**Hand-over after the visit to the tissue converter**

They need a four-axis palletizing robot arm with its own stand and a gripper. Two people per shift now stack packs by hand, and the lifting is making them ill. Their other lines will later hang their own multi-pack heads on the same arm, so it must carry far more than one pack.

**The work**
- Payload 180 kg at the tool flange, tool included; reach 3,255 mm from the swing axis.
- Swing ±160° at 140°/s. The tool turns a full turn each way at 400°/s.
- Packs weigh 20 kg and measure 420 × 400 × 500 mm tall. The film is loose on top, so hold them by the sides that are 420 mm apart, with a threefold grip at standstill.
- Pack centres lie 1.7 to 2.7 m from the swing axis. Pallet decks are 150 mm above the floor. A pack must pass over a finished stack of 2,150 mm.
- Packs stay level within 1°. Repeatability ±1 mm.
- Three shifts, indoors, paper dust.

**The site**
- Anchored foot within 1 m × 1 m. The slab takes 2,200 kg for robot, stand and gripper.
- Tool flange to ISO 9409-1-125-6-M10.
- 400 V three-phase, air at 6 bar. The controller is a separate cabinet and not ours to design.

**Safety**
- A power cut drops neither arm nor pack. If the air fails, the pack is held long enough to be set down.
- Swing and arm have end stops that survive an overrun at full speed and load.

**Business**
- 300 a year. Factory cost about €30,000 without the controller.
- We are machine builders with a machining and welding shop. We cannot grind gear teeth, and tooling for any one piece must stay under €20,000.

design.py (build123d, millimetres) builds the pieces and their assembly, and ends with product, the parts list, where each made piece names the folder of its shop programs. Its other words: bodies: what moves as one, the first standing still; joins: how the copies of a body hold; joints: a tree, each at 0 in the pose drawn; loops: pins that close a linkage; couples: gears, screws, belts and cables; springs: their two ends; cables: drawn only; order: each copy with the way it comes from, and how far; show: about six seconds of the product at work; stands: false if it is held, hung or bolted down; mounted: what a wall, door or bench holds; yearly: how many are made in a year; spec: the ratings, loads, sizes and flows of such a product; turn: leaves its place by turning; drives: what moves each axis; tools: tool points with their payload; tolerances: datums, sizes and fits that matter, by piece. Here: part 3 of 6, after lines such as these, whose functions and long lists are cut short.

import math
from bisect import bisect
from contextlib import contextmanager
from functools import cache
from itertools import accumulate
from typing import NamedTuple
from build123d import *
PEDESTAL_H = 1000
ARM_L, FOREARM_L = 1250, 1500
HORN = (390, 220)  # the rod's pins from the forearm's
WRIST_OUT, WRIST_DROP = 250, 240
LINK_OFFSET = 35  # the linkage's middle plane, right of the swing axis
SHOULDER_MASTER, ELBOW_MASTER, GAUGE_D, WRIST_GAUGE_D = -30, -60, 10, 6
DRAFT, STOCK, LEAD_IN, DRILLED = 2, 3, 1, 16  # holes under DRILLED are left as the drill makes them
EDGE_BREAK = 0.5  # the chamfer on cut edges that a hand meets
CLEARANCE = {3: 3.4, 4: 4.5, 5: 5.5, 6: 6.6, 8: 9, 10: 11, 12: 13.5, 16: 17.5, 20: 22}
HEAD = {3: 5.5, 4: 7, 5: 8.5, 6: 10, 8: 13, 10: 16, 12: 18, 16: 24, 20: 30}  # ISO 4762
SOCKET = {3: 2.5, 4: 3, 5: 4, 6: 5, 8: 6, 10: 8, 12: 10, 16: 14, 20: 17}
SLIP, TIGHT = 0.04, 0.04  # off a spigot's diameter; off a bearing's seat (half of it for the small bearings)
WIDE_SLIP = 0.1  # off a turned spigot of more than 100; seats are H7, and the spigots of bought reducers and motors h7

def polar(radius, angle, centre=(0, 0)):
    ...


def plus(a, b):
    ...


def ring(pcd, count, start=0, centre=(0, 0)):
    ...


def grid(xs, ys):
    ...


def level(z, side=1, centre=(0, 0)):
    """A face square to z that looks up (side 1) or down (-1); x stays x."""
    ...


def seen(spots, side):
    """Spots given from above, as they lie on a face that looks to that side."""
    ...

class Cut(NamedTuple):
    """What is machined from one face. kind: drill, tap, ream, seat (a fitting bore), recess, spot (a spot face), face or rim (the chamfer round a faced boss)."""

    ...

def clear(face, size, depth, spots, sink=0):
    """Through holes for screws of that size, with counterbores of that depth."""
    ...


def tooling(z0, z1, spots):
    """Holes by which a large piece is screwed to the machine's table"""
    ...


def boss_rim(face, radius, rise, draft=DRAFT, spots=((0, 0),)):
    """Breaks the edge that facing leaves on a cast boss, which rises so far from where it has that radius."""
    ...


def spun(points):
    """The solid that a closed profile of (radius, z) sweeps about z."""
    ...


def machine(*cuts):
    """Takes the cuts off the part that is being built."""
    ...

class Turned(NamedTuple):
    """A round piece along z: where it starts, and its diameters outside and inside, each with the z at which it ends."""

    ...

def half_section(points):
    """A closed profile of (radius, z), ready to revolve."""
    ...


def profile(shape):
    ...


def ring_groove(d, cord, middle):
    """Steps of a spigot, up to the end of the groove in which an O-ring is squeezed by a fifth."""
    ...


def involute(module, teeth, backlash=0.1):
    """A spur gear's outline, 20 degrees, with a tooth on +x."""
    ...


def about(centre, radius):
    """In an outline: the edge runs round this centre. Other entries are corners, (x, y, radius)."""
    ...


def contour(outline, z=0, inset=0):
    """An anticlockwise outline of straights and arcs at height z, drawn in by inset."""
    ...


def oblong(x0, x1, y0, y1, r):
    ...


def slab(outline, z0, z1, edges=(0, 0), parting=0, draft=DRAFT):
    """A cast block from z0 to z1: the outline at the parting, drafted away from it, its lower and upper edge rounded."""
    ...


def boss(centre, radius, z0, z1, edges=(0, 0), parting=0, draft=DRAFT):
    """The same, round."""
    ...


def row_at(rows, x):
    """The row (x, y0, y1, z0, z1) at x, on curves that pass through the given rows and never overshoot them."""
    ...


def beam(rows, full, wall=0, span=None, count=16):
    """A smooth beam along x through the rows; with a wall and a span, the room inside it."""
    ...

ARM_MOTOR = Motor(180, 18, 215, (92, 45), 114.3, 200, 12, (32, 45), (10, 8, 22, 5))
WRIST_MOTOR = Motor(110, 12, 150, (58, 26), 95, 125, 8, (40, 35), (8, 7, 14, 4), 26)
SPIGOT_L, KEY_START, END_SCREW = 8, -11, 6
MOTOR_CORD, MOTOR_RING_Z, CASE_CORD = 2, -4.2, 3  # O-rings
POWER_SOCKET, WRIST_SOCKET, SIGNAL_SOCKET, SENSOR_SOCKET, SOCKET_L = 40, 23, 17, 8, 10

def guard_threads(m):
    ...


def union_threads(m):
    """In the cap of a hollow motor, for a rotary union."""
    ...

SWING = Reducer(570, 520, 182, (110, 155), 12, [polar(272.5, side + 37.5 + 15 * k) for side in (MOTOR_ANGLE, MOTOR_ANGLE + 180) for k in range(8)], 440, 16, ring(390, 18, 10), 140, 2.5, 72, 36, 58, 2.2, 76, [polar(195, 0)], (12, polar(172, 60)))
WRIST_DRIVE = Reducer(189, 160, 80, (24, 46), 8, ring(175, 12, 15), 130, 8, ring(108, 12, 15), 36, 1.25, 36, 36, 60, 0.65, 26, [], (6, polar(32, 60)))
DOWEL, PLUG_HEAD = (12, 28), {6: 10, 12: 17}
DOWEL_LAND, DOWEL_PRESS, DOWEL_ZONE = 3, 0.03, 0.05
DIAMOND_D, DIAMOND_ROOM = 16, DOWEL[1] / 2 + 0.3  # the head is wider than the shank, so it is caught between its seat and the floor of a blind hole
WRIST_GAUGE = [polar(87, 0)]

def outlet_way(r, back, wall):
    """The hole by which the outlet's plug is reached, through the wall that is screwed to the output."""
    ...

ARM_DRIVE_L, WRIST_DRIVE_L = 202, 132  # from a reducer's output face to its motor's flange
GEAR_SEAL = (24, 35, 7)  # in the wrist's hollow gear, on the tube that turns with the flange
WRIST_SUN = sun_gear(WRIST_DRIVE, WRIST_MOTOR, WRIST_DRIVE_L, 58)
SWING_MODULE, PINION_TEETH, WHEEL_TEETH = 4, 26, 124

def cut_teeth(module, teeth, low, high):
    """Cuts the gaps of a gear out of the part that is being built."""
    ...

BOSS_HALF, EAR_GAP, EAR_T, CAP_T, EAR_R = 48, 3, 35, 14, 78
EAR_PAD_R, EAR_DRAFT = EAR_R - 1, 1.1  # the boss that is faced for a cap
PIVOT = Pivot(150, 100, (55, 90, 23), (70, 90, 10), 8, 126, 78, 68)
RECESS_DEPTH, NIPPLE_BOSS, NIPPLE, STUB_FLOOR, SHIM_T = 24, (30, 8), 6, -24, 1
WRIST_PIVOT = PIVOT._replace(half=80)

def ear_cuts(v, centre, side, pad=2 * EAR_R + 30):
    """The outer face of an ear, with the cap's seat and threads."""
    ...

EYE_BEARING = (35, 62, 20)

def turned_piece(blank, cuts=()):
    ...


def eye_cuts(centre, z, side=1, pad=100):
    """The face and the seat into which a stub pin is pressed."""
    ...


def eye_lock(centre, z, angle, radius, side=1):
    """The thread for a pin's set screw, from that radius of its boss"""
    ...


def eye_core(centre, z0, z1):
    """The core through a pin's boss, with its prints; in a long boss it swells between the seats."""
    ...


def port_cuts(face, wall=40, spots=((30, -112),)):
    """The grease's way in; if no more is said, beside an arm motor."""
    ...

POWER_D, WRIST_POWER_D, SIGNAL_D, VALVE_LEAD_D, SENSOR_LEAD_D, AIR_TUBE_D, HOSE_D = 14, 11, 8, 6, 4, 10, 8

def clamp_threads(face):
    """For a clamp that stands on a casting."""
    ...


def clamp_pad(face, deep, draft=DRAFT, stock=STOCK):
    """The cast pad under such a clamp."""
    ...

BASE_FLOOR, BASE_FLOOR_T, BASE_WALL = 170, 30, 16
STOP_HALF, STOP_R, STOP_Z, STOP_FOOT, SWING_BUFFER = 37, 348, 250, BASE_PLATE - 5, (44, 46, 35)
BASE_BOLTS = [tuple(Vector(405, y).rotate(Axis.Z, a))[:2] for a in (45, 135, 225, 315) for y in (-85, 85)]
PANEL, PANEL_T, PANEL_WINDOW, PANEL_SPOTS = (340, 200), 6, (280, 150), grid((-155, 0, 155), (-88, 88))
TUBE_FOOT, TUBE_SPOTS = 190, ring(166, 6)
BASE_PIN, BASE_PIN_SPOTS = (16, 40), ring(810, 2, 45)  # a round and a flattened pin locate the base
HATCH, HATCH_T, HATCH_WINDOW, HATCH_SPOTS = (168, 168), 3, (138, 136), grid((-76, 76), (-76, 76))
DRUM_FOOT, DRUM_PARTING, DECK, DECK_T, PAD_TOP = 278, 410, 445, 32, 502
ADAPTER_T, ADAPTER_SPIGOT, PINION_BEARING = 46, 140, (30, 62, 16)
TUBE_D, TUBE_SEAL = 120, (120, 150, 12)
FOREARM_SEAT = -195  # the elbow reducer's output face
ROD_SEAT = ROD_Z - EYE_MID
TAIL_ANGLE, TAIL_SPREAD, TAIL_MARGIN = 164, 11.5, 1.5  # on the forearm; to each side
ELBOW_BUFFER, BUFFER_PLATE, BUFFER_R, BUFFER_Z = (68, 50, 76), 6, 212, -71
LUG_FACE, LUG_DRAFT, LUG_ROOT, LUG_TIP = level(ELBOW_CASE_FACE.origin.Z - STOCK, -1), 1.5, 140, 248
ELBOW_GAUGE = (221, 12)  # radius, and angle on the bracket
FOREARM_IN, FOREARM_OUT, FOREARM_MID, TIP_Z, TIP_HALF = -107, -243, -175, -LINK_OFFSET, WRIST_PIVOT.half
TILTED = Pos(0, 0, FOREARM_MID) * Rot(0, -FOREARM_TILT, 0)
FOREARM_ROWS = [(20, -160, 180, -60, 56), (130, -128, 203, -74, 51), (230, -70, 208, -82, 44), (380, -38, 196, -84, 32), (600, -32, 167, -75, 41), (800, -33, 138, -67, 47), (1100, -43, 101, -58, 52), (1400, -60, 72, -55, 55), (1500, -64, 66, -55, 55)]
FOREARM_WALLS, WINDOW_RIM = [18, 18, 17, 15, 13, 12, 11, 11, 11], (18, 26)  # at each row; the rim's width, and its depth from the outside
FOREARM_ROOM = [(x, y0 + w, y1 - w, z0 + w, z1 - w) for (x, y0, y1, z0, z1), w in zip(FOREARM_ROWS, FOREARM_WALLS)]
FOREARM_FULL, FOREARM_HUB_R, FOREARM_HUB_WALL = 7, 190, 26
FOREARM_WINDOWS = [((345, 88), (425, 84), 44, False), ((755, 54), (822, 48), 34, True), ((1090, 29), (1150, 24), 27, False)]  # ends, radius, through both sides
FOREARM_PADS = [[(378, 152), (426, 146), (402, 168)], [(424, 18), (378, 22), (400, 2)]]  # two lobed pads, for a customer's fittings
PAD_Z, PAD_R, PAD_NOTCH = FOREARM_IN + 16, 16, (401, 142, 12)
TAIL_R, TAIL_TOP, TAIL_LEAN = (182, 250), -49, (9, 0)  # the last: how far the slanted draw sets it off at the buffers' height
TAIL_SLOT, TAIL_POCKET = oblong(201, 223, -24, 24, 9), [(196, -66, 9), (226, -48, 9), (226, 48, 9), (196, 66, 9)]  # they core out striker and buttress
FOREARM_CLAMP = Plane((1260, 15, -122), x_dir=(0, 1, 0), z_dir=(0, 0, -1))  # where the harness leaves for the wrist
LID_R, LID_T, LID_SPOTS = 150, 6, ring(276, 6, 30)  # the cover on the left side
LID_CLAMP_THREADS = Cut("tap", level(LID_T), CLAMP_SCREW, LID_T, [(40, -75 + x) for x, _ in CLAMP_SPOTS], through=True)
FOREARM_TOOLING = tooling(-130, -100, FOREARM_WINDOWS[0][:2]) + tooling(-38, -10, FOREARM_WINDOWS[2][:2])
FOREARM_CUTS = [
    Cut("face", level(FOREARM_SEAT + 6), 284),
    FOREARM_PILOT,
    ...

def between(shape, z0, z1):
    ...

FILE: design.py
def forearm_pad():
    """For the gauge pin; it stands on the slanted parting."""
    outline = [about(polar(r, ELBOW_GAUGE[1] - ELBOW_MASTER, (6, 0)), 19) for r in (FOREARM_HUB_R - 10, ELBOW_GAUGE[0])]
    return between(slab(outline, 0, 90).moved(TILTED), FOREARM_OUT, FOREARM_IN + STOCK)


def forearm_tail():
    """The striker that stands out toward the bracket, and the buttress that leads it into the hub."""
    corner = lambda r, angle, edge: (*polar(r, TAIL_ANGLE + angle, TAIL_LEAN), edge)
    (inner, outer), half = TAIL_R, TAIL_SPREAD + 1
    striker = [corner(outer, -half, 8), corner(outer, half, 8), corner(inner, half, 6), corner(inner, -half, 6)]
    buttress = [corner(outer + 5, -half - 3, 20), corner(outer + 5, half + 3, 20), corner(inner - 6, 38, 6), corner(inner - 6, -38, 6)]
    return [between(slab(outline, low, 170, (edge, 0)).moved(TILTED), FOREARM_OUT, top) for outline, low, edge, top in ((striker, 0, 0, TAIL_TOP), (buttress, -24, 8, LUG_FACE.origin.Z - 4))]


def window_rims():
    rims = []
    for a, b, r, both in FOREARM_WINDOWS:
        outline, (_, _, _, z0, z1) = [about(c, r + WINDOW_RIM[0]) for c in (a, b)], row_at(FOREARM_ROWS, (a[0] + b[0]) / 2)
        rims.append(slab(outline, z0 - 5, z0 + WINDOW_RIM[1], (0, 6), z0 + WINDOW_RIM[1], -25))
        rims += [slab(outline, z1 - WINDOW_RIM[1], z1 + 5, (6, 0), z1 - WINDOW_RIM[1], -25)] * both
    return rims


@cache
def forearm_body():
    tip = math.hypot(FOREARM_L, TIP_Z - FOREARM_MID)
    with BuildPart() as p:
        add(beam(FOREARM_ROWS, FOREARM_FULL, count=20).moved(TILTED))
        add(between(boss((0, 0), FOREARM_HUB_R, -62, 95, (24, 0)).moved(TILTED), FOREARM_OUT - STOCK, FOREARM_IN))
        add(boss((0, 0), LID_R + 8, FOREARM_OUT - STOCK, FOREARM_OUT + 36, (2, 0), FOREARM_OUT + 36, 8))
        add(between(boss((tip, 0), 76, -100, 100).moved(TILTED), TIP_Z - TIP_HALF - STOCK, TIP_Z + TIP_HALF + STOCK))
        upper, lower = ([about(spot, PAD_R) for spot in pad] for pad in FOREARM_PADS)
        add([slab(outline, PAD_Z - 34, PAD_Z, (0, 2), PAD_Z, -7) for outline in ([upper[0], PAD_NOTCH, *upper[1:]], lower)])
        add([forearm_pad(), *forearm_tail(), clamp_pad(FOREARM_CLAMP, 16, 8)])
        add(boss((0, 0), 130, FOREARM_OUT - STOCK - 1, FOREARM_SEAT - FOREARM_HUB_WALL, (0, 3), FOREARM_OUT - STOCK - 1, 8), mode=Mode.SUBTRACT)
    return p.part


@cache
def forearm_cores():
    with BuildPart() as hollow:
        add(beam(FOREARM_ROOM, FOREARM_FULL, 0, (80, 1440), 18))
        add([boss((0, 0), FOREARM_HUB_R + 10, -100, 100, draft=0), *window_rims()], mode=Mode.SUBTRACT)
        add([slab([about(a, r), about(b, r)], -120, 85 if both else 0) for a, b, r, both in FOREARM_WINDOWS])
    seat = FOREARM_SEAT + 6
    skirt = spun([(0, FOREARM_IN + 35), (164, FOREARM_IN + 35), (169, FOREARM_IN), (169, seat - 4), (160, seat - 18), (146, seat - 18), (139, seat - 1), (133, seat + STOCK), (0, seat + STOCK)])
    eye = boss((FOREARM_L, 0), PIVOT.bearing[1] / 2 - 5, TIP_Z - TIP_HALF - 30, TIP_Z + TIP_HALF + 30, parting=TIP_Z, draft=1.1)
    tail = slab(TAIL_SLOT, -55, 180, draft=1.1).fuse(slab(TAIL_POCKET, -60, 62, (0, 6), draft=1.1))
    return [hollow.part.moved(TILTED).cut(forearm_pad()), skirt, eye, tail.moved(TILTED * Pos(*TAIL_LEAN) * Rot(0, 0, TAIL_ANGLE))]


def forearm_window(k):
    """Where the lining of a window on the left side stands, and the lining's sizes; the core's draft narrows it."""
    a, b, r, _ = FOREARM_WINDOWS[k]
    middle, along = (Vector(a) + Vector(b)) / 2, Vector(b) - Vector(a)
    z = min(row_at(FOREARM_ROWS, x)[3] for x in (a[0] - r - 5, middle.X))
    narrower = (-z - WINDOW_RIM[1] / 2) * math.tan(math.radians(DRAFT))
    return TILTED * Plane((middle.X, middle.Y, z), along, (0, 0, -1)).location, (2 * (r - narrower), WINDOW_RIM[1], along.length)

def make_forearm():
    with BuildPart() as p:
        add(forearm_body())
        add(forearm_cores(), mode=Mode.SUBTRACT)
        machine(*FOREARM_CUTS, *FOREARM_TOOLING)
    return p.part


def make_forearm_cover():
    with BuildPart() as p:
        with BuildSketch():
            Circle(LID_R)
            with Locations(*LID_SPOTS):
                Circle(CLEARANCE[6] / 2, mode=Mode.SUBTRACT)
        extrude(amount=LID_T)
        machine(LID_CLAMP_THREADS)
    return p.part


# ---------------------------------------------------------------- levelling rod
ROD_EYE, ROD_HALF, ROD_T, ROD_FLANGE = 45, 27, 34, 13
ROD_TOOLING = tooling(-7, 7, [(80, 0), (FOREARM_L - 80, 0)])
ROD_CUTS = [cut for x in (0, FOREARM_L) for cut in (
    Cut("face", level(ROD_T / 2, 1, (x, 0)), 2 * ROD_EYE + 6),
    Cut("seat", level(ROD_T / 2, 1, (x, 0)), EYE_BEARING[1] - TIGHT / 2, (ROD_T + EYE_BEARING[2]) / 2, rough=50),
    Cut("face", level(-ROD_T / 2, -1, (x, 0)), 2 * ROD_EYE + 6),
    *[boss_rim(level(side * ROD_T / 2, side, (x, 0)), ROD_EYE, ROD_T / 2) for side in (1, -1)],
)]
# The aluminium eyes lose their grip when warm, so each bearing lies between a shoulder and a circlip, DIN 472 62x2
ROD_CLIP, ROD_GROOVE_W = (55, 65, 2), 2.15  # the clip: inside, groove, thickness
ROD_GROOVES = Cut("recess", level(EYE_BEARING[2] / 2 + ROD_GROOVE_W), ROD_CLIP[1], ROD_GROOVE_W, [(0, 0), (FOREARM_L, 0)])


@cache
def rod_body():
    with BuildPart() as p:
        add(slab([about((0, 0), ROD_HALF), about((FOREARM_L, 0), ROD_HALF)], 1 - ROD_T / 2, ROD_T / 2 - 1, (4, 4), draft=3))
        add([boss((x, 0), ROD_EYE, -ROD_T / 2 - 2, ROD_T / 2 + 2, (2, 2)) for x in (0, FOREARM_L)])
        add([slab([about((x, 0), ROD_HALF - ROD_FLANGE) for x in (75, FOREARM_L - 75)], *sorted((side * 7, side * ROD_T / 2)), (5, 0)[::side], side * ROD_T / 2, 8) for side in (1, -1)], mode=Mode.SUBTRACT)
        add([boss((x, 0), 26, -ROD_T, ROD_T, draft=-DRAFT) for x in (0, FOREARM_L)], mode=Mode.SUBTRACT)
    return p.part


def make_levelling_rod():
    with BuildPart() as p:
        add(rod_body())
        machine(*ROD_CUTS, ROD_GROOVES, *ROD_TOOLING)
    return p.part


# ---------------------------------------------------------------- wrist (from the forearm's tip, level)
WRIST_GAP, WRIST_HALF = TIP_HALF + EAR_GAP, WRIST_PIVOT.fork()
WRIST_SIDE, HORN_SIDE, POCKET_DEPTH = WRIST_HALF - 2, 100, 6  # the right cheek steps down at the horn
TOOL_T, WRIST_R, WRIST_BORE, POT_T = 20, 117, 172, 16
WRIST_OUTPUT = -WRIST_DROP + TOOL_T
WRIST_FOOT = WRIST_OUTPUT + WRIST_DRIVE.flange[1] + POT_T
WRIST_FACE = Plane((WRIST_OUT, WRIST_FOOT, 0), x_dir=(1, 0, 0), z_dir=(0, -1, 0))
POT_SPOTS = ring(210, 12)
POT_THREADS = Cut("tap", WRIST_FACE, 8, 20, POT_SPOTS)
WRIST_ROD_SEAT, HORN_BACK = ROD_SEAT + LINK_OFFSET, 22
WRIST_CLAMP = level(20, -1, (410, 14))  # behind a lug at the front
PIVOT_CLAMP = Plane((135, 10, -WRIST_SIDE - 7), x_dir=(0, 1, 0), z_dir=(0, 0, -1))  # where the harness comes over the pivot
WRIST_LOCK = eye_lock(HORN, WRIST_ROD_SEAT, 45, 38)
WRIST_PLATE = [about((0, 0), EAR_R), (110, -108, 200), (288, -110, 30), (310, 25, 200), about(HORN, 40), (185, 88, 260)]
WRIST_CHEEK = [about((0, 0), EAR_R + 1), (110, -110, 200), (290, -112, 30), (312, 25, 200), (372, 162, 10), (298, 166, 10), (184, 90, 260)]
WRIST_POCKET = [(92, -72, 12), (250, -90, 30), (290, 25, 100), (346, 144, 14), (306, 148, 14), (192, 70, 200), (92, 54, 12)]
CHEEK_BOSS, DRUM_WAIST = ((303, 22), 13), 109  # on the pocket's rim; the drum's radius between the cheeks
# A floor and a roof join the cheeks and the drum into a box: the swing's 2.8 kN give 34 MPa, and tilt the ears by 0.6 minutes
WRIST_WEBS = [[(66, -96, 4), (112, -107, 100), (200, -107, 6), (200, -88, 6), (66, -84, 4)], oblong(100, 200, 12, 31, 6)]
WRIST_BACK_PLATE = [about((0, 0), EAR_R), (110, -108, 200), (288, -110, 30), (305, 34, 20), (150, 60, 200)]
# The rod pulls beside the plate, so a buttress behind the plate leads the horn into the drum
BUTTRESS, BUTTRESS_Z = [(262, 10, 10), (345, 10, 10), about(HORN, 35), (290, 120, 60)], 45
WRIST_WINDOW = [about((118, -36), 27), about((178, -44), 27)]
WRIST_TOOLING = tooling(-WRIST_SIDE, -WRIST_GAP, [(112, -36)]) + tooling(BUTTRESS_Z, WRIST_SIDE - POCKET_DEPTH, [(318, 130)]) + tooling(WRIST_GAP, WRIST_SIDE - POCKET_DEPTH, [(235, 78)])
WRIST_CUTS = [
    Cut("face", WRIST_FACE, 2 * WRIST_R + 6, over=7),
    Cut("seat", WRIST_FACE, WRIST_BORE, 12, rough=WRIST_BORE - 12),
    POT_THREADS,
    *[cut for side in (1, -1) for cut in ear_cuts(WRIST_PIVOT, (0, 0), side, 164)],
    *[boss_rim(level(side * WRIST_HALF, side), EAR_PAD_R, WRIST_HALF - WRIST_GAP) for side in (1, -1)],
    boss_rim(WRIST_FACE, WRIST_R, 0),
    *eye_cuts(HORN, WRIST_ROD_SEAT, pad=84),
    Cut("face", WRIST_CLAMP, 80),
    clamp_threads(WRIST_CLAMP),
    Cut("face", PIVOT_CLAMP, 90),
    clamp_threads(PIVOT_CLAMP),
]


def upright(d, y0, y1):
    """A cylinder about the wrist's own axis."""
    return Solid.make_cylinder(d / 2, y1 - y0, Plane((WRIST_OUT, y0, 0), x_dir=(1, 0, 0), z_dir=(0, 1, 0)))


@cache
def wrist_body():
    with BuildPart() as p:
        add([slab(WRIST_PLATE, WRIST_GAP, HORN_SIDE, (0, 4)), slab(WRIST_CHEEK, WRIST_GAP, WRIST_SIDE, (0, 4))])
        add(slab(WRIST_POCKET, WRIST_SIDE - POCKET_DEPTH, WRIST_SIDE + 1, (4, 0), WRIST_SIDE + 1, 10), mode=Mode.SUBTRACT)
        add(boss(*CHEEK_BOSS, WRIST_GAP, WRIST_SIDE + 2, (0, 2)))
        drum = spun([(0, WRIST_FOOT - 20), (WRIST_R, WRIST_FOOT - 20), (WRIST_R, WRIST_FOOT + 34), (DRUM_WAIST, WRIST_FOOT + 62), (DRUM_WAIST, 60), (0, 60)])
        add(drum.moved(Pos(WRIST_OUT, 0) * Rot(-90, 0, 0)).intersect(slab(oblong(100, 400, WRIST_FOOT - STOCK - 2, 32, 10), -130, 130, draft=1.2)))
        add(slab(WRIST_BACK_PLATE, -WRIST_SIDE, -WRIST_GAP, (4, 0)))
        add([boss((0, 0), EAR_PAD_R, *sorted((side * WRIST_GAP, side * (WRIST_HALF + STOCK))), (0, 2)[::side]) for side in (1, -1)])
        add([slab(BUTTRESS, BUTTRESS_Z, WRIST_GAP + 2, (10, 0), WRIST_GAP), clamp_pad(PIVOT_CLAMP, 12)])
        add(boss(HORN, 38, HORN_BACK, WRIST_ROD_SEAT + STOCK, (3, 2), WRIST_GAP))
        add([slab(web, -WRIST_GAP - 2, WRIST_GAP + 2, draft=1.1) for web in WRIST_WEBS])
        x, y, z = WRIST_CLAMP.origin
        add(slab(oblong(WRIST_OUT + WRIST_R - 22, x + 37, y - 15, y + 15, 6), z - STOCK, z + 20, (0, 3)))
    return p.part


@cache
def wrist_cores():
    with BuildPart() as bore:
        add(upright(WRIST_BORE - 7, WRIST_FOOT - 45, WRIST_FOOT + 30))
        add(upright(2 * WRIST_R - 52, WRIST_FOOT + 30, -10))
        add(upright(WRIST_BORE - 8, -10, 70).fuse(Solid.make_cone((WRIST_BORE - 8) / 2, BUTTRESS_Z - 5, 60, Plane((WRIST_OUT, 70, 0), x_dir=(1, 0, 0), z_dir=(0, 1, 0)))))
        add(slab(WRIST_WINDOW, 20, WRIST_SIDE + 30))
    return [bore.part, eye_core(HORN, HORN_BACK, WRIST_ROD_SEAT + STOCK), boss((0, 0), PIVOT.spigot / 2 - 3, -WRIST_HALF - 30, WRIST_HALF + 30, draft=1.1)]


def make_wrist_body():
    with BuildPart() as p:
        add(wrist_body())
        add(wrist_cores(), mode=Mode.SUBTRACT)
        machine(*WRIST_CUTS, WRIST_LOCK, *WRIST_TOOLING)
    return p.part


# The pot between the wrist's reducer and its motor; z = 0 lies on the reducer's flange
POT_TOP, POT_ROOF = WRIST_DRIVE_L - WRIST_DRIVE.flange[1], 24
POT = Turned(0, [(2 * WRIST_R - 4, POT_T), (WRIST_BORE - WIDE_SLIP, POT_T + 10), (WRIST_BORE - 10, POT_TOP - 20), (150, POT_TOP)], [(WRIST_DRIVE.body_d, POT_T + 5), (142, POT_TOP - POT_ROOF), (86, POT_TOP - SPIGOT_L - 2), (WRIST_MOTOR.spigot, POT_TOP)], 1)
POT_SCREWS = clear(level(0, -1), 8, POT_T, POT_SPOTS, 8)
POT_PORTS = port_cuts(level(POT_TOP), POT_ROOF, [(-65, 0)])
POT_CUTS = [POT_SCREWS, Cut("tap", level(0, -1), WRIST_DRIVE.case_screw, POT_T, WRIST_DRIVE.case_spots, through=True), Cut("tap", level(POT_TOP), WRIST_MOTOR.screw, 16, WRIST_MOTOR.spots())]


def make_wrist_gear_case():
    return turned_piece(POT, POT_CUTS + POT_PORTS)


# ISO 9409-1-125-6-M10
TOOL_SPOTS, TOOL_DOWEL, TOOL_PILOT = ring(125, 6), [polar(62.5, 30)], 80
TOOL_FLANGE = Turned(0, [(186, 17), (148, TOOL_T + 5)], [(TOOL_PILOT, 8), (20, 10), (GEAR_SEAL[0], TOOL_T), (WRIST_DRIVE.carrier_d, TOOL_T + 5)])
TOOL_SCREWS = clear(level(0, -1), WRIST_DRIVE.out_screw, TOOL_T, WRIST_DRIVE.out_spots, 9)
TOOL_CUTS = [TOOL_SCREWS, Cut("tap", level(0, -1), 10, 13, TOOL_SPOTS), Cut("ream", level(0, -1), 10, 12, seen(TOOL_DOWEL, -1))]
TOOL_CUTS += [outlet_way(WRIST_DRIVE, level(8, -1), TOOL_T - 8), Cut("ream", level(0, -1), WRIST_GAUGE_D, 17, WRIST_GAUGE, through=True)]


def make_tool_flange():
    return turned_piece(TOOL_FLANGE, TOOL_CUTS)


# The tool's air and leads turn with the flange, in a tube that is pressed onto a shoulder in it and runs up through reducer, gear and motor.
# A rotary union with a slip ring, on the motor's cap, feeds them and steadies the tube's top, so that nothing twists
UNION_Z = TOOL_T + WRIST_DRIVE_L + WRIST_MOTOR.length + WRIST_MOTOR.cap[1]
WRIST_TUBE, TUBE_LEAD_IN = (GEAR_SEAL[0] + 0.05, 20, TOOL_FLANGE.inner[1][1], UNION_Z + 10), (0.3, 2)  # outside, inside, from, to; a side, long
SEAL_TRACK = [TOOL_T + WRIST_DRIVE_L + WRIST_SUN.blank.start + z for z in (-8, 12)]  # hardened, under the lip of the input gear's seal
GAP_CORD = 7  # the O-ring that closes the gap between the tube and the reducer's bore
UNION_FLANGE, UNION, UNION_ROTOR_D, UNION_AIR = (52, 4), (36, 48), 30, (0, -8, 12)  # the last: where the air's push-in fitting stands, and its height
UNION_SOCKET = level(UNION[1], centre=(0, 10))


def wrist_tube_outside():
    (outside, _, low, high), (nip, long) = WRIST_TUBE, TUBE_LEAD_IN
    return [(outside / 2 - nip, low), (outside / 2, low + long), (outside / 2, high - long), (outside / 2 - nip, high)]


def make_wrist_tube():
    _, inside, low, high = WRIST_TUBE
    with BuildPart() as p:
        revolve(half_section([*wrist_tube_outside(), (inside / 2, high), (inside / 2, low)]), Axis.Z)
    return p.part


def union_screws():
    return clear(level(UNION_FLANGE[1]), 3, UNION_FLANGE[1], union_threads(WRIST_MOTOR)[0].spots)


def union_stator():
    with BuildPart() as p:
        revolve(profile(Turned(0, [UNION_FLANGE, UNION])), Axis.Z)
        add(Solid.make_cylinder(UNION_ROTOR_D / 2 + 0.02, UNION[1] - 6), mode=Mode.SUBTRACT)
        add([Solid.make_cylinder(8, UNION_AIR[2], level(UNION[1], centre=UNION_AIR[:2])), Solid.make_cylinder(SENSOR_SOCKET / 2, SOCKET_L, UNION_SOCKET)])
        machine(union_screws())
    return p.part


def union_rotor():
    with BuildPart() as p:
        revolve(profile(Turned(1, [(UNION_ROTOR_D, UNION[1] - 6.05)])), Axis.Z)
        add(Solid.make_cylinder(GEAR_SEAL[0] / 2 + 0.01, WRIST_TUBE[3] - UNION_Z), mode=Mode.SUBTRACT)
    return p.part


# ---------------------------------------------------------------- the swing drive's own pieces (z from the base's underside)
SUN_TEETH_Z = (BASE_FLOOR + SWING.layers()[4] - 1, BASE_FLOOR + SWING.height + 1)
# The sun's flange lies at its top, let into the wheel, which passes over the teeth: that leaves a hob of 80 room to run out
SUN_BEARING, WHEEL_Z, WHEEL_BORE, WHEEL_SPOTS = (TUBE_D, 150, 16), (382, 406), 188, ring(210, 10)
SUN_TOP, SUN_SEAT, SUN_FLANGE, SUN_FLANGE_D = WHEEL_Z[1], SUN_BEARING[1] - TIGHT / 2, WHEEL_Z[1] - 11, 232
SUN = Turned(SUN_TEETH_Z[0], [(SWING.module * (SWING.sun + 2), SUN_TEETH_Z[1]), (172, WHEEL_Z[0]), (WHEEL_BORE - SLIP, SUN_FLANGE), (SUN_FLANGE_D, SUN_TOP)], [(SUN_SEAT, SUN_TEETH_Z[0] + SUN_BEARING[2]), (142, SUN_TOP - SUN_BEARING[2]), (SUN_SEAT, SUN_TOP)])
SUN_CUTS = [Cut("tap", level(SUN_TOP), 10, SUN_TOP - SUN_FLANGE, WHEEL_SPOTS, through=True)]
WHEEL_CUTS = [
    Cut("recess", level(SUN_TOP), SUN_FLANGE_D + 2, SUN_TOP - SUN_FLANGE, rough=WHEEL_BORE - 3),
    Cut("seat", level(SUN_FLANGE), WHEEL_BORE, SUN_FLANGE - WHEEL_Z[0], rough=WHEEL_BORE - 3, through=True),
    clear(level(WHEEL_Z[0], -1), 10, SUN_FLANGE - WHEEL_Z[0], WHEEL_SPOTS),
]
WHEEL_WINDOWS, WHEEL_TOOLING = (ring(340, 8), 88), tooling(*WHEEL_Z, ring(400, 4, 22.5))
TUBE_Z = BASE_FLOOR - BASE_FLOOR_T
# The bearings' outer rings turn, and are pressed into the sun; their inner rings stand, and slide on (g6) between a shoulder and a circlip
TUBE_SEAT, TUBE_PILOT, TUBE_RING_Z, TUBE_CLIP = TUBE_D - 0.03, SWING.hollow - WIDE_SLIP, BASE_FLOOR + 10, (116, 132, 4)  # the last: groove, outside, thickness
TUBE = Turned(TUBE_Z - 10, [(TUBE_FOOT, TUBE_Z), *ring_groove(TUBE_PILOT, CASE_CORD, TUBE_RING_Z), (TUBE_PILOT, BASE_FLOOR + 20), (128, SUN_TEETH_Z[0]), (TUBE_SEAT, SUN_TOP), (TUBE_CLIP[0], SUN_TOP + TUBE_CLIP[2] + 0.15), (TUBE_SEAT, DECK + 4)], [(106, DECK + 4)])
TUBE_CUTS = [clear(level(TUBE.start, -1), 8, 10, TUBE_SPOTS)]
ADAPTER_PILOT, ADAPTER_RING_Z = ADAPTER_SPIGOT - WIDE_SLIP, -5
ADAPTER = Turned(-10, [*ring_groove(ADAPTER_PILOT, CASE_CORD, ADAPTER_RING_Z), (ADAPTER_PILOT, 0), (256, 72)], [(118, ADAPTER_T - 12), (ARM_MOTOR.spigot, ADAPTER_T), (244, 72)])
ADAPTER_CUTS = [clear(level(ADAPTER_T), ARM_MOTOR.screw, ADAPTER_T, ARM_MOTOR.spots())]


def make_swing_sun():
    with BuildPart() as p:
        revolve(profile(SUN), Axis.Z)
        cut_teeth(SWING.module, SWING.sun, *SUN_TEETH_Z)
        machine(*SUN_CUTS)
    return p.part


# At 18 m/s this stage needs hard, ground teeth: the wheel's are induction-hardened, the pinions' case-hardened. The shop grinds their bores, and from
# these a gear grinder finishes the flanks to grade 6. They see 450 MPa at the drive's peak, and bear 1,100. The flanks' stock is not drawn
def make_swing_wheel():
    with BuildPart() as p:
        with BuildSketch(Plane.XY.offset(WHEEL_Z[0])):
            add(involute(SWING_MODULE, WHEEL_TEETH))
            with Locations(*WHEEL_WINDOWS[0]):
                Circle(WHEEL_WINDOWS[1] / 2, mode=Mode.SUBTRACT)
        extrude(amount=WHEEL_Z[1] - WHEEL_Z[0], dir=(0, 0, 1))
        machine(*WHEEL_CUTS, *WHEEL_TOOLING)
    return p.part


def make_cable_tube():
    return turned_piece(TUBE, TUBE_CUTS)


def make_motor_adapter():
    return turned_piece(ADAPTER, ADAPTER_CUTS)


# The guard over each swing motor's power plug: a U of sheet, drawn on the motor's side with y along the motor
GUARD_T, GUARD_HALF, GUARD_BEND = 4, 50, 4
GUARD_WING = [(-24, GUARD_BEND + GUARD_T), (-24, 42), (-46, 118), (68, 66), (68, GUARD_BEND + GUARD_T)]  # along the motor, out from it
GUARD_NOTCH = (50, POWER_SOCKET + 8)  # round the plug: its middle, its width


def guard_notch():
    return Face(contour([about((0, y), GUARD_NOTCH[1] / 2) for y in (GUARD_NOTCH[0], GUARD_NOTCH[0] + 60)]))


def make_plug_guard():
    flat = GUARD_HALF - GUARD_T - GUARD_BEND
    with BuildPart() as p:
        with BuildSketch(Plane.XZ.offset(-GUARD_WING[0][0])):
            RectangleRounded(2 * GUARD_HALF, 40, GUARD_BEND + GUARD_T, align=(Align.CENTER, Align.MIN))
            with Locations((0, GUARD_T)):
                RectangleRounded(2 * (flat + GUARD_BEND), 40, GUARD_BEND, align=(Align.CENTER, Align.MIN), mode=Mode.SUBTRACT)
            Rectangle(2 * GUARD_HALF, GUARD_BEND + GUARD_T, align=(Align.CENTER, Align.MIN), mode=Mode.INTERSECT)
        extrude(amount=GUARD_WING[-1][0] - GUARD_WING[0][0], dir=(0, 1, 0))
        with BuildSketch(Plane.YZ.offset(GUARD_HALF - GUARD_T), Plane.YZ.offset(-GUARD_HALF)):
            Polygon(*GUARD_WING, align=None)
        extrude(amount=GUARD_T, dir=(1, 0, 0))
        extrude(guard_notch(), GUARD_T, dir=(0, 0, 1), mode=Mode.SUBTRACT)
        machine(clear(level(GUARD_T), 5, GUARD_T, guard_threads(ARM_MOTOR)[0].spots))
    return p.part


# ---------------------------------------------------------------- gas springs (z along the spring, from an eye's middle)
SPRING_EYE_R, SPRING_EYE_T, SPRING_NECK = 52, 34, 90
BARREL_D, BARREL_END, PLUNGER_D, PLUNGER_END, BOOT_START = 100, 372, 45, 400, 104
SPRING_STROKE, SPRING_PISTON, SPRING_GLAND = 160, 16, BARREL_END - 47  # the shoulder's range uses 143 of it
SPRING_BORE, SPRING_ROOM = 80, (76, SPRING_NECK + 15)  # the gas room beyond the piston's travel, which keeps the force from rising steeply: diameter, floor
# A spring is hung on its pins empty, when it slides by hand, and is then charged through its valve; it is bled there before an eye is taken off
CHARGE_PORT = Plane((BARREL_D / 2 - 1, 0, SPRING_NECK + 30), (0, 1, 0), (1, 0, 0))
# Each eye's nipple feeds the room on one side of its bearing; the old grease leaves under the other side's seal
EYE_PORT_AT, EYE_WAY_R = 135, 35
EYE_PORT = Cut("tap", Plane((*polar(SPRING_EYE_R, EYE_PORT_AT), 0), (0, 0, 1), (*polar(1, EYE_PORT_AT), 0)), NIPPLE, 8)


def spring_eye():
    """z along its pin, the neck on +x."""
    with BuildPart() as p:
        with BuildSketch():
            Circle(SPRING_EYE_R)
            Rectangle(SPRING_NECK, 2 * SPRING_EYE_R - 4, align=(Align.MIN, Align.CENTER))
        extrude(amount=SPRING_EYE_T / 2, both=True)
        with BuildSketch(Plane.YZ.offset(SPRING_EYE_R)):
            RectangleRounded(2 * SPRING_EYE_R - 6, SPRING_EYE_T - 2, 6)
        with BuildSketch(Plane.YZ.offset(SPRING_NECK)):
            RectangleRounded(2 * SPRING_EYE_R - 14, 56, 20)
        loft()
        Cylinder((EYE_BEARING[1] - TIGHT / 2) / 2, SPRING_EYE_T, mode=Mode.SUBTRACT)
        machine(*[Cut("recess", level(side * SPRING_EYE_T / 2, side), 84, 6) for side in (1, -1)])
        machine(EYE_PORT, Cut("drill", EYE_PORT.face, 4, SPRING_EYE_R - EYE_WAY_R + 1), Cut("drill", level(SPRING_EYE_T / 2), 3, SPRING_EYE_T / 2, [polar(EYE_WAY_R, EYE_PORT_AT)]))
    return p.part


def spring_barrel():
    stop, bore, room, floor = SPRING_GLAND - SPRING_PISTON - SPRING_STROKE, SPRING_BORE / 2, SPRING_ROOM[0] / 2, SPRING_ROOM[1]
    with BuildPart() as p:
        revolve(half_section([(0, SPRING_NECK), (BARREL_D / 2 - 3, SPRING_NECK), (BARREL_D / 2, SPRING_NECK + 3), (BARREL_D / 2, BARREL_END), (PLUNGER_D / 2 + 0.03, BARREL_END), (PLUNGER_D / 2 + 0.03, SPRING_GLAND), (bore, SPRING_GLAND), (bore, stop), (room, stop), (room, floor), (0, floor)]), Axis.Z)
        machine(Cut("face", CHARGE_PORT, 18), Cut("drill", CHARGE_PORT, 10, BARREL_D / 2 - room, through=True))
    return p.part


def charge_valve():
    return turned_piece(Turned(-14, [(10, 0), (16, 5)]))


def spring_plunger():
    return turned_piece(Turned(SPRING_NECK, [(72, BOOT_START), (PLUNGER_D, PLUNGER_END - SPRING_PISTON), (SPRING_BORE - 0.1, PLUNGER_END)]))


def spring_boot(length):
    folds, pitch = 4, (length - 24) / 4
    outer = [(36, 0), (38, 8)] + [p for k in range(folds) for p in ((48 + 4.5 * k, 12 + pitch * (k + 0.45)), (48 + 4.5 * k, 12 + pitch * (k + 0.55)), (34 + 3.5 * k, 12 + pitch * (k + 1)))] + [(50, length - 6), (50, length)]
    with BuildPart() as p:
        revolve(half_section(outer + [(r - 3, z) for r, z in outer[::-1]]), Axis.Z)
    return p.part


# ---------------------------------------------------------------- connector plate, hatch and battery board (z out of the base)
HOUSINGS, HOUSING, HOUSING_HOLE, HOUSING_SPOTS = [(-72, 38), (72, 38)], (140, 43, 29), (112, 35), grid((-65, 65), (-16, 16))
HOUSING_THREADS = Cut("tap", level(PANEL_T), 4, PANEL_T, [plus(h, s) for h in HOUSINGS for s in HOUSING_SPOTS], through=True)
AIR_SPOT, AIR_D, EARTH_SPOT = (105, -40), 16, (-115, -40)
EARTH_THREAD = Cut("tap", level(0, -1), 6, PANEL_T, seen([EARTH_SPOT], -1), through=True)
BOARD, BOARD_LIFT, BOARD_SPOTS = (130, 64, 1.6), 12, grid((-60, 60), (-27, 27))
BOARD_PLUG, STANDOFF_D = (44, 0), 4.2
CELL_SPOTS, HOLDER_PEGS = [(4, 13), (4, -13)], [(-2.75, -6), (-49.25, 6)]  # two holders for AA cells
STANDOFF_HOLES = Cut("drill", level(HATCH_T), STANDOFF_D, HATCH_T, BOARD_SPOTS, through=True)


def make_connector_plate():
    with BuildPart() as p:
        with BuildSketch():
            RectangleRounded(*PANEL, 6)
            with Locations(*HOUSINGS):
                RectangleRounded(*HOUSING_HOLE, 3, mode=Mode.SUBTRACT)
            for d, spots in ((CLEARANCE[6], PANEL_SPOTS), (AIR_D + 0.4, [AIR_SPOT])):
                with Locations(*spots):
                    Circle(d / 2, mode=Mode.SUBTRACT)
        extrude(amount=PANEL_T)
        machine(HOUSING_THREADS, EARTH_THREAD)
    return p.part


def make_battery_hatch():
    with BuildPart() as p:
        with BuildSketch():
            RectangleRounded(*HATCH, 6)
            with Locations(*HATCH_SPOTS):
                Circle(CLEARANCE[5] / 2, mode=Mode.SUBTRACT)
        extrude(amount=HATCH_T)
        machine(STANDOFF_HOLES)
    return p.part


def make_battery_board():
    with BuildPart() as p:
        with BuildSketch():
            RectangleRounded(*BOARD[:2], 3)
            with Locations(*BOARD_SPOTS):
                Circle(1.6, mode=Mode.SUBTRACT)
            with Locations(*[plus(cell, peg) for cell in CELL_SPOTS for peg in HOLDER_PEGS]):
                Circle(1.3, mode=Mode.SUBTRACT)
        extrude(amount=BOARD[2])
    return p.part


def connector():
    """A heavy-duty rectangular connector, size 24B, in its bulkhead housing."""
    with BuildPart() as p:
        with BuildSketch():
            RectangleRounded(*HOUSING[:2], 4)
        extrude(amount=4)
        with BuildSketch():
            RectangleRounded(HOUSING_HOLE[0] + 4, HOUSING[1], 5)
        extrude(amount=HOUSING[2])
        with BuildSketch():
            RectangleRounded(HOUSING_HOLE[0] - 2, HOUSING_HOLE[1] - 2, 3)
        extrude(amount=-22)
        with BuildSketch(Plane.XY.offset(HOUSING[2])):
            RectangleRounded(HOUSING_HOLE[0] - 4, HOUSING_HOLE[1] + 2, 3)
        extrude(amount=-12, mode=Mode.SUBTRACT)
        machine(clear(level(4), 4, 4, HOUSING_SPOTS))
    return p.part


LUG_WASHER_T, LUG_T, LUG_L = 0.7, 1, 22


def earth_lug():
    """A crimped ring terminal, with its barrel on +x."""
    with BuildPart() as p:
        with BuildSketch():
            Circle(5.5)
            Rectangle(LUG_L, 6, align=(Align.MIN, Align.CENTER))
            Circle(3.25, mode=Mode.SUBTRACT)
        extrude(amount=LUG_T)
        add(Solid.make_cylinder(3.2, 10, Plane((LUG_L - 10, 0, 3.5), z_dir=(1, 0, 0))))
    return p.part


def air_union():
    with BuildPart() as p:
        with BuildSketch():
            RegularPolygon(12, 6)
        extrude(amount=7)
        add(Solid.make_cylinder(AIR_D / 2, 44, level(-22)))
        add(Solid.make_cylinder(4, 44, level(-22)), mode=Mode.SUBTRACT)
    return p.part


def set_screw(size, length):
    with BuildPart() as p:
        revolve(profile(Turned(-length, [(size, 0)], edge=0.6)), Axis.Z)
        with BuildSketch():
            RegularPolygon(size / 4, 6, major_radius=False)
        extrude(amount=-0.6 * size, mode=Mode.SUBTRACT)
    return p.part


def nut(across, d, thick):
    with BuildPart() as p:
        with BuildSketch():
            RegularPolygon(across / 2, 6, major_radius=False)
            Circle(d / 2, mode=Mode.SUBTRACT)
        extrude(amount=thick)
    return p.part


# ---------------------------------------------------------------- pedestal
STAND, LEG, LEG_WALL, TOP_T, FOOT_T, TOP_SIDE, FOOT_SIDE = 620, 100, 6, 25, 20, 826, 900
TOP_SKIM, TOP_SEAT_D = 1, 244  # the seats for the base's four feet are milled in one plane after welding
TOP_Z = PEDESTAL_H + TOP_SKIM - TOP_T
LEG_L, RAIL_L, LEG_AT = TOP_Z - FOOT_T, STAND - 2 * LEG, (STAND - LEG) / 2
RAIL_H, RAIL_W, LOW_RAIL = 100, 70, 330
GUSSET, GUSSET_T, GUSSET_NIP = (200, 180), 10, 15
TOP_SEATS = level(TOP_T - TOP_SKIM)
TOP_CUTS = [Cut("face", TOP_SEATS, TOP_SEAT_D, spots=ring(804, 4, 45), over=TOP_SKIM + 1), Cut("tap", TOP_SEATS, 20, TOP_T - TOP_SKIM, BASE_BOLTS, through=True), Cut("ream", TOP_SEATS, BASE_PIN[0], TOP_T - TOP_SKIM, BASE_PIN_SPOTS, through=True)]
TOP_TOOLING, FOOT_TOOLING = (tooling(0, thick, grid((-370, 370), (-130, 130)) + grid((-130, 130), (-370, 370))) for thick in (TOP_T, FOOT_T))
TOP_HOLE, FOOT_HOLE, ANCHOR_D, ANCHOR_SPOTS = 360, 400, 26, [s for s in grid((-380, 0, 380), (-380, 0, 380)) if any(s)]


def square_plate(side, thick, hole):
    with BuildPart() as p:
        with BuildSketch():
            RectangleRounded(side, side, 70)
            RectangleRounded(hole, hole, 40, mode=Mode.SUBTRACT)
        extrude(amount=thick)
    return p.part


def make_pedestal_top():
    with BuildPart() as p:
        add(square_plate(TOP_SIDE, TOP_T, TOP_HOLE))
        chamfer(p.edges().group_by(Axis.Z)[0], EDGE_BREAK)
        chamfer(p.edges().group_by(Axis.Z)[-1], EDGE_BREAK + TOP_SKIM)
        machine(*TOP_CUTS, *TOP_TOOLING)
    return p.part


def make_pedestal_foot():
    with BuildPart() as p:
        add(square_plate(FOOT_SIDE, FOOT_T, FOOT_HOLE))
        chamfer(p.edges().filter_by(Plane.XY), EDGE_BREAK)
        machine(Cut("drill", level(FOOT_T), ANCHOR_D, FOOT_T, ANCHOR_SPOTS, through=True), *FOOT_TOOLING)
    return p.part


def box_tube(width, height, length):
    with BuildPart() as p:
        with BuildSketch():
            RectangleRounded(width, height, 2 * LEG_WALL)
            RectangleRounded(width - 2 * LEG_WALL, height - 2 * LEG_WALL, LEG_WALL, mode=Mode.SUBTRACT)
        extrude(amount=length)
    return p.part


def make_pedestal_leg():
    return box_tube(LEG, LEG, LEG_L)


def make_pedestal_rail():
    return box_tube(RAIL_W, RAIL_H, RAIL_L)


def gusset_outline():
    (a, b), n = GUSSET, GUSSET_NIP
    return [(n, 0), (a, 0), (a, n), (n, b), (0, b), (0, n)]


def make_pedestal_gusset():
    with BuildPart() as p:
        with BuildSketch():
            Polygon(*gusset_outline(), align=None)
        extrude(amount=GUSSET_T)
    return p.part


# ---------------------------------------------------------------- plate clamp (z = 0 on the tool flange, x across the jaws)
FRAME, FRAME_CORNER, JAW_AT, JAW_TRAVEL = (860, 340, 15), 12, 212, (-8, 55)
GUIDE, GUIDE_Y, GUIDE_X, GUIDE_PITCH = (220, 23, 22), 122, 300, 60  # profile rail, size 25, with long blocks
BLOCK, BLOCK_X, BLOCK_DROP, BLOCK_SPOTS = (104.6, 48), 59, 40, grid((-25, 25), (-17.5, 17.5))
GUIDE_SPOTS = [(GUIDE_PITCH * k, 0) for k in (-1.5, -0.5, 0.5, 1.5)]
CYLINDER, CYLINDER_X, CYLINDER_BORE, CYLINDER_ROD, CYLINDER_SPOTS = (110, 64), 348, 50, 20, grid((-47, 47), (-23, 23))
VALVE, VALVE_X, VALVE_SPOTS = (34, 110, 28), -255, [(0, -22), (0, 22)]
PORT_D, PORT_PITCH, PORT_DEPTH, FITTING_L = 13.157, 1.337, 10, 12  # G1/4
VALVE_PORTS = [Plane((side * VALVE[0] / 2, y, VALVE[2] / 2), (0, 1, 0), (side, 0, 0)) for side in (1, -1) for y in (-38, -9, 38)]
SUPPLY, EXHAUST = VALVE_PORTS[1], VALVE_PORTS[4]  # each of the two outlets opens to both sides
CHECK_VALVE_L, SWITCH_PORT, SWITCH = 32, level(VALVE[2]), (22, 30)  # the pressure switch reads the valve's supply, behind the check valve
SWITCH_SOCKET = Plane((SWITCH[0] / 2, 0, 20), (0, 1, 0), (1, 0, 0))
JAW_SWITCH, JAW_SWITCH_Z, SWITCH_NUT = (-JAW_AT - 1, 102), (-19.5, 12), (13, SENSOR_SOCKET, 4)  # it sees a guide block when the jaws have shut on nothing
LEAD_HOLE = (-125, 0, 40)  # where the supply and the leads come up through the frame
VALVE_SOCKET = Plane((VALVE[0] / 2, 12, VALVE[2] / 2), (0, 1, 0), (1, 0, 0))
BLADE, BLADE_T, BLADE_TAB = (355, 555), 10, (90, 26)
JAW_PAD, JAW_PAD_T, RIB_T, RIB_Y = (100, 104), 12, 6, (76, 168)
RIB, RIB_KNEE, RIB_END = (94, 370, 14), (48, 90), 3  # its top, its length, its nose; it runs out to a welded and dressed end
# A bar under each long edge stiffens the frame against the jaws' 550 N m. At 1,170 N a jaw gives 2 mm, and the ribs' ends see 14 MPa
FRAME_BAR, FRAME_BAR_Y, FRAME_BAR_SPOTS = (840, 20, 35), 159, [(side * x, 0) for side in (-1, 1) for x in (400, 340, 280, 170, 60)]
FRAME_BAR_THREADS = Cut("tap", level(FRAME_BAR[2]), 8, 19, FRAME_BAR_SPOTS)
JAW_TOP = -FRAME[2] - BLOCK_DROP

PUSH_Z = -FRAME[2] - CYLINDER[1] / 2
GUIDE_AT = grid((-GUIDE_X, GUIDE_X), (-GUIDE_Y, GUIDE_Y))
FRAME_SCREWS = clear(level(-FRAME[2], -1), 10, FRAME[2], TOOL_SPOTS)
GUIDE_THREADS = Cut("tap", level(-FRAME[2], -1), 6, FRAME[2], [plus(g, s) for g in GUIDE_AT for s in GUIDE_SPOTS], through=True)
CYLINDER_SCREWS = clear(level(0), 6, FRAME[2], [(x + side * CYLINDER_X, y) for side in (1, -1) for x, y in CYLINDER_SPOTS], 6)
VALVE_THREADS = Cut("tap", level(0), 4, 10, [plus((VALVE_X, 0), s) for s in VALVE_SPOTS])
FRAME_BAR_SCREWS = clear(level(0), 8, FRAME[2], [(x, side * FRAME_BAR_Y) for side in (-1, 1) for x, _ in FRAME_BAR_SPOTS])
FRAME_CUTS = [Cut("seat", level(0), 50, FRAME[2], rough=47, through=True), FRAME_BAR_SCREWS, Cut("ream", level(0), 10, FRAME[2], TOOL_DOWEL, through=True), FRAME_SCREWS, GUIDE_THREADS, CYLINDER_SCREWS, VALVE_THREADS, clear(level(0), SENSOR_SOCKET, FRAME[2], [JAW_SWITCH])]
# A lever on the pilot's stub, and a link from it to each jaw, keep the jaws centred
LEVER_ARM, LEVER_T, LEVER_HUB, LEVER_BUSH, LEVER_CLIP = 86, 10, 30, (40, 44), (37.5, 49, 2.5)  # the last: groove, outside, thickness
JAW_LINK_T, JAW_LINK_R, LINK_BUSH, LINK_PIN = 8, 10, (8, 10, 15, 1), (8, 10, 6, 11)  # bore, outside, flange, its thickness; shoulder, its length, thread, its length
LINK_SPOT = (14, LEVER_ARM - GUIDE_Y)  # on a jaw's pad
JAW_LINK_L, JAW_LINK_Z, LEVER_Z = JAW_AT + BLADE_T + LINK_SPOT[0], JAW_TOP + 1.5, JAW_TOP + 11
LINK_THREAD = Cut("tap", level(JAW_PAD_T), LINK_PIN[2], JAW_PAD_T, [LINK_SPOT], through=True)
LEVER_CUTS = [Cut("seat", level(LEVER_T), LEVER_BUSH[1], LEVER_T, rough=LEVER_BUSH[1] - 3, through=True), Cut("tap", level(LEVER_T), LINK_PIN[2], LEVER_T, ring(2 * LEVER_ARM, 2, 90), through=True)]
JAW_LINK_CUTS = [Cut("ream", level(JAW_LINK_T), LINK_BUSH[1], JAW_LINK_T, [(0, 0), (JAW_LINK_L, 0)], through=True)]
PILOT_JOURNAL, PILOT_GROOVE = LEVER_BUSH[0] - 0.05, LEVER_Z - 0.1
PILOT = Turned(LEVER_Z - 7, [(PILOT_JOURNAL, PILOT_GROOVE - LEVER_CLIP[2] - 0.15), (LEVER_CLIP[0], PILOT_GROOVE), (PILOT_JOURNAL, LEVER_Z + LEVER_T + 0.1), (48, -FRAME[2]), (50.06, 0), (TOOL_PILOT - SLIP, 7)], [(30, 7)], 0.4)
JAW_SCREWS = clear(level(0, -1), 6, JAW_PAD_T, [(BLOCK_X - BLADE_T + x, y) for x, y in BLOCK_SPOTS])


def make_gripper_frame():
    with BuildPart() as p:
        with BuildSketch():
            RectangleRounded(*FRAME[:2], FRAME_CORNER)
            with Locations(LEAD_HOLE[:2]):
                Circle(LEAD_HOLE[2] / 2, mode=Mode.SUBTRACT)
        extrude(amount=-FRAME[2])
        chamfer([edge for face in p.faces().filter_by(Plane.XY) for edge in face.outer_wire().edges()], EDGE_BREAK)
        machine(*FRAME_CUTS)
    return p.part


def make_frame_bar():
    with BuildPart() as p:
        Box(*FRAME_BAR, align=(Align.CENTER, Align.CENTER, Align.MIN))
        machine(FRAME_BAR_THREADS)
    return p.part


def make_gripper_pilot():
    return turned_piece(PILOT)


def make_centring_lever():
    with BuildPart() as p:
        with BuildSketch():
            add(Face(contour([about((0, -LEVER_ARM), 11), about((0, 0), LEVER_HUB), about((0, LEVER_ARM), 11), about((0, 0), LEVER_HUB)])))
        extrude(amount=LEVER_T)
        machine(*LEVER_CUTS)
    return p.part


def make_jaw_link():
    with BuildPart() as p:
        with BuildSketch():
            with Locations((JAW_LINK_L / 2, 0)):
                SlotCenterToCenter(JAW_LINK_L, 2 * JAW_LINK_R)
        extrude(amount=JAW_LINK_T)
        machine(*JAW_LINK_CUTS)
    return p.part


def link_bush():
    """z = 0 is the link's face."""
    bore, outside, flange, thick = LINK_BUSH
    return turned_piece(Turned(-JAW_LINK_T, [(outside + 0.03, 0), (flange, thick)], [(bore + 0.03, thick)], 0.2))


def shoulder_screw():
    """z = 0 is the shoulder."""
    d, long, thread, tail = LINK_PIN
    with BuildPart() as p:
        revolve(profile(Turned(-tail, [(thread, 0), (d - 0.02, long), (13, long + 5.5)], edge=0.2)), Axis.Z)
        with BuildSketch(Plane.XY.offset(long + 5.5)):
            RegularPolygon(2, 6, major_radius=False)
        extrude(amount=-3.3, mode=Mode.SUBTRACT)
    return p.part


def blade_outline():
    (w, h), (tab, rise) = BLADE, BLADE_TAB
    return [(-w / 2, 0), (-w / 2, -h), (w / 2, -h), (w / 2, 0), (tab / 2, 0), (tab / 2, rise), (-tab / 2, rise), (-tab / 2, 0)]


def make_jaw_blade():
    with BuildPart() as p:
        with BuildSketch() as plate:
            Polygon(*blade_outline(), align=None)
            fillet(plate.vertices(), 5)
            with Locations((0, PUSH_Z - JAW_TOP)):
                Circle(CLEARANCE[10] / 2, mode=Mode.SUBTRACT)
        extrude(amount=BLADE_T)
    return p.part


def make_jaw_pad():
    with BuildPart() as p:
        Box(*JAW_PAD, JAW_PAD_T, align=(Align.MIN, Align.CENTER, Align.MIN))
        machine(JAW_SCREWS, LINK_THREAD)
    return p.part


def rib_outline():
    top, long, nose = RIB
    return [(0, -8), (0, -long), (RIB_END, -long), (RIB_KNEE[0], -RIB_KNEE[1]), (top, -nose), (top, 0), (8, 0)]


def make_jaw_rib():
    with BuildPart() as p:
        with BuildSketch():
            Polygon(*rib_outline(), align=None)
        extrude(amount=RIB_T)
    return p.part


def guide_screws():
    return Cut("drill", level(GUIDE[2]), 7, GUIDE[2], GUIDE_SPOTS, (11, 9), through=True)


def block_threads():
    return Cut("tap", level(BLOCK_DROP), 6, 8, BLOCK_SPOTS)


def rail_section(play=0):
    half, high = GUIDE[1] / 2 + play, GUIDE[2] + play
    side = [(half, 0), (half, 9), (half - 3, 12), (half - 3, 14), (half, 17), (half, high)]
    return Face(Wire.make_polygon([(0, y, z) for y, z in side] + [(0, -y, z) for y, z in side[::-1]]))


def guide_rail():
    with BuildPart() as p:
        extrude(rail_section(), GUIDE[0] / 2, both=True)
        machine(guide_screws())
    return p.part


def guide_block():
    with BuildPart() as p:
        with Locations((0, 0, BLOCK_DROP)):
            Box(*BLOCK, BLOCK_DROP - 5.5, align=(Align.CENTER, Align.CENTER, Align.MAX))
        extrude(rail_section(0.02), BLOCK[0], both=True, mode=Mode.SUBTRACT)
        machine(block_threads())
    return p.part


def cylinder_threads():
    return Cut("tap", level(CYLINDER[1] / 2), 6, 8, CYLINDER_SPOTS)


PISTON_T = 16
PISTON_X = CYLINDER_X - CYLINDER[0] / 2 + 16 - JAW_TRAVEL[0]
PORT_X = (-44, 44)


def air_cylinder():
    """A compact cylinder along x, with a push-in fitting in each port."""
    with BuildPart() as p:
        Box(CYLINDER[0], CYLINDER[1], CYLINDER[1])
        chamfer(p.edges().filter_by(Axis.X), 4)
        room = JAW_TRAVEL[1] - JAW_TRAVEL[0] + PISTON_T
        add([Solid.make_cylinder(CYLINDER_BORE / 2, room, Plane.YZ.offset(16 - CYLINDER[0] / 2)), Solid.make_cylinder(CYLINDER_ROD / 2 + 0.03, 20, Plane.YZ.offset(-CYLINDER[0] / 2))], mode=Mode.SUBTRACT)
        with Locations(*[(x, 0, -CYLINDER[1] / 2) for x in PORT_X]):
            Cylinder(7, 16, align=(Align.CENTER, Align.CENTER, Align.MAX))
        machine(cylinder_threads())
    return p.part


def rod_thread():
    return Cut("tap", level(0, -1), 10, 18)


def air_piston():
    reach = PISTON_X - JAW_AT - BLADE_T
    return turned_piece(Turned(0, [(CYLINDER_ROD, reach), (CYLINDER_BORE - 0.06, reach + PISTON_T)]), [rod_thread()])


def valve_screws():
    return clear(level(VALVE[2]), 4, VALVE[2], VALVE_SPOTS)


def air_valve():
    with BuildPart() as p:
        Box(*VALVE, align=(Align.CENTER, Align.CENTER, Align.MIN))
        chamfer(p.edges().filter_by(Axis.Y), 2)
        add([Solid.make_cylinder(PORT_D / 2, PORT_DEPTH, port.offset(-PORT_DEPTH)) for port in (*VALVE_PORTS, SWITCH_PORT)], mode=Mode.SUBTRACT)
        add(Solid.make_cylinder(SENSOR_SOCKET / 2, SOCKET_L, VALVE_SOCKET))
        machine(valve_screws())
    return p.part


def push_in_fitting():
    return turned_piece(Turned(3 - PORT_DEPTH, [(PORT_D, 0), (17, 5), (14, FITTING_L)], [(6, -3), (HOSE_D, FITTING_L)]))


def check_valve():
    return turned_piece(Turned(3 - PORT_DEPTH, [(PORT_D, 0), (19, 8), (17, CHECK_VALVE_L)], [(7, CHECK_VALVE_L - 17), (AIR_TUBE_D, CHECK_VALVE_L)]))


def pressure_switch():
    with BuildPart() as p:
        revolve(profile(Turned(3 - PORT_DEPTH, [(PORT_D, 0), (17, 5), SWITCH])), Axis.Z)
        add(Solid.make_cylinder(SENSOR_SOCKET / 2, SOCKET_L + 2, SWITCH_SOCKET.offset(-2)))
    return p.part


def jaw_switch():
    return turned_piece(Turned(JAW_SWITCH_Z[0], [(SENSOR_SOCKET, JAW_SWITCH_Z[1] + SOCKET_L)], edge=0.2))


def silencer():
    """Its needle throttles the exhaust of both strokes; it is set to the jaws' speed, and locked by its nut"""
    return turned_piece(Turned(3 - PORT_DEPTH, [(PORT_D, 0), (17, 5), (14, 28), (10, 31), (5, 38)]))


def port_thread(face, length, is_male):
    return male(PORT_D, PORT_PITCH, -length, face) | {"male": is_male}


# ---------------------------------------------------------------- standard parts
@cache
def cap_screw(size, length):
    tip, head = min(0.6, 0.12 * size), HEAD[size] / 2
    with BuildPart() as p:
        revolve(half_section([(0, -length), (size / 2 - tip, -length), (size / 2, tip - length), (size / 2, 0), (head, 0), (head, 0.9 * size), (head - 0.09 * size, size), (0, size)]), Axis.Z)
        with BuildSketch(Plane.XY.offset(size)):
            RegularPolygon(SOCKET[size] / 2, 6, major_radius=False)
        extrude(amount=-0.55 * size, mode=Mode.SUBTRACT)
    return p.part


def dowel(d, length):
    return turned_piece(Turned(0, [(d, length)], edge=1))


def diamond_pin(d, length, head=DIAMOND_D - SLIP, press=DOWEL_PRESS):
    """Its shank is pressed in up to the head; the head is relieved to a diamond, which bears on two lands across y."""
    r, land = DIAMOND_D / 2, DOWEL_LAND / 2
    side = [(land, -r - 1), (land, 0.5 - r), (0.75 * r, 0), (land, r - 0.5), (land, r + 1)]
    with BuildPart() as p:
        revolve(profile(Turned(0, [(d + press, length / 2), (head, length)], edge=1)), Axis.Z)
        with BuildSketch(Plane.XY.offset(length / 2)):
            Circle(DIAMOND_D)
            Polygon(*side, *[(-x, -y) for x, y in side], align=None, mode=Mode.SUBTRACT)
        extrude(amount=length / 2, mode=Mode.SUBTRACT)
    return p.part


def circlip(inside, outside, thick):
    with BuildPart() as p:
        with BuildSketch():
            Circle(outside / 2)
            Circle(inside / 2, mode=Mode.SUBTRACT)
            Rectangle(outside, inside / 10, align=(Align.MIN, Align.CENTER), mode=Mode.SUBTRACT)
        extrude(amount=thick)
    return p.part


def grease_nipple():
    with BuildPart() as p:
        revolve(half_section([(0, -6), (3, -6), (3, 0), (3, 4), (2, 6), (3.2, 8.5), (2, 11), (0, 11)]), Axis.Z)
        with BuildSketch():
            RegularPolygon(4, 6, major_radius=False)
        extrude(amount=3)
    return p.part


def port_plug(size, head=3):
    with BuildPart() as p:
        revolve(profile(Turned(-size - 1, [(size, 0), (PLUG_HEAD[size], head)])), Axis.Z)
        with BuildSketch(Plane.XY.offset(head)):
            RegularPolygon(size / 4, 6, major_radius=False)
        extrude(amount=-size / 2, mode=Mode.SUBTRACT)
    return p.part


def buffer_screw(size):
    return clear(level(size[2]), 8 if size is SWING_BUFFER else 12, size[2], [(0, 0)], size[2] - BUFFER_PLATE)
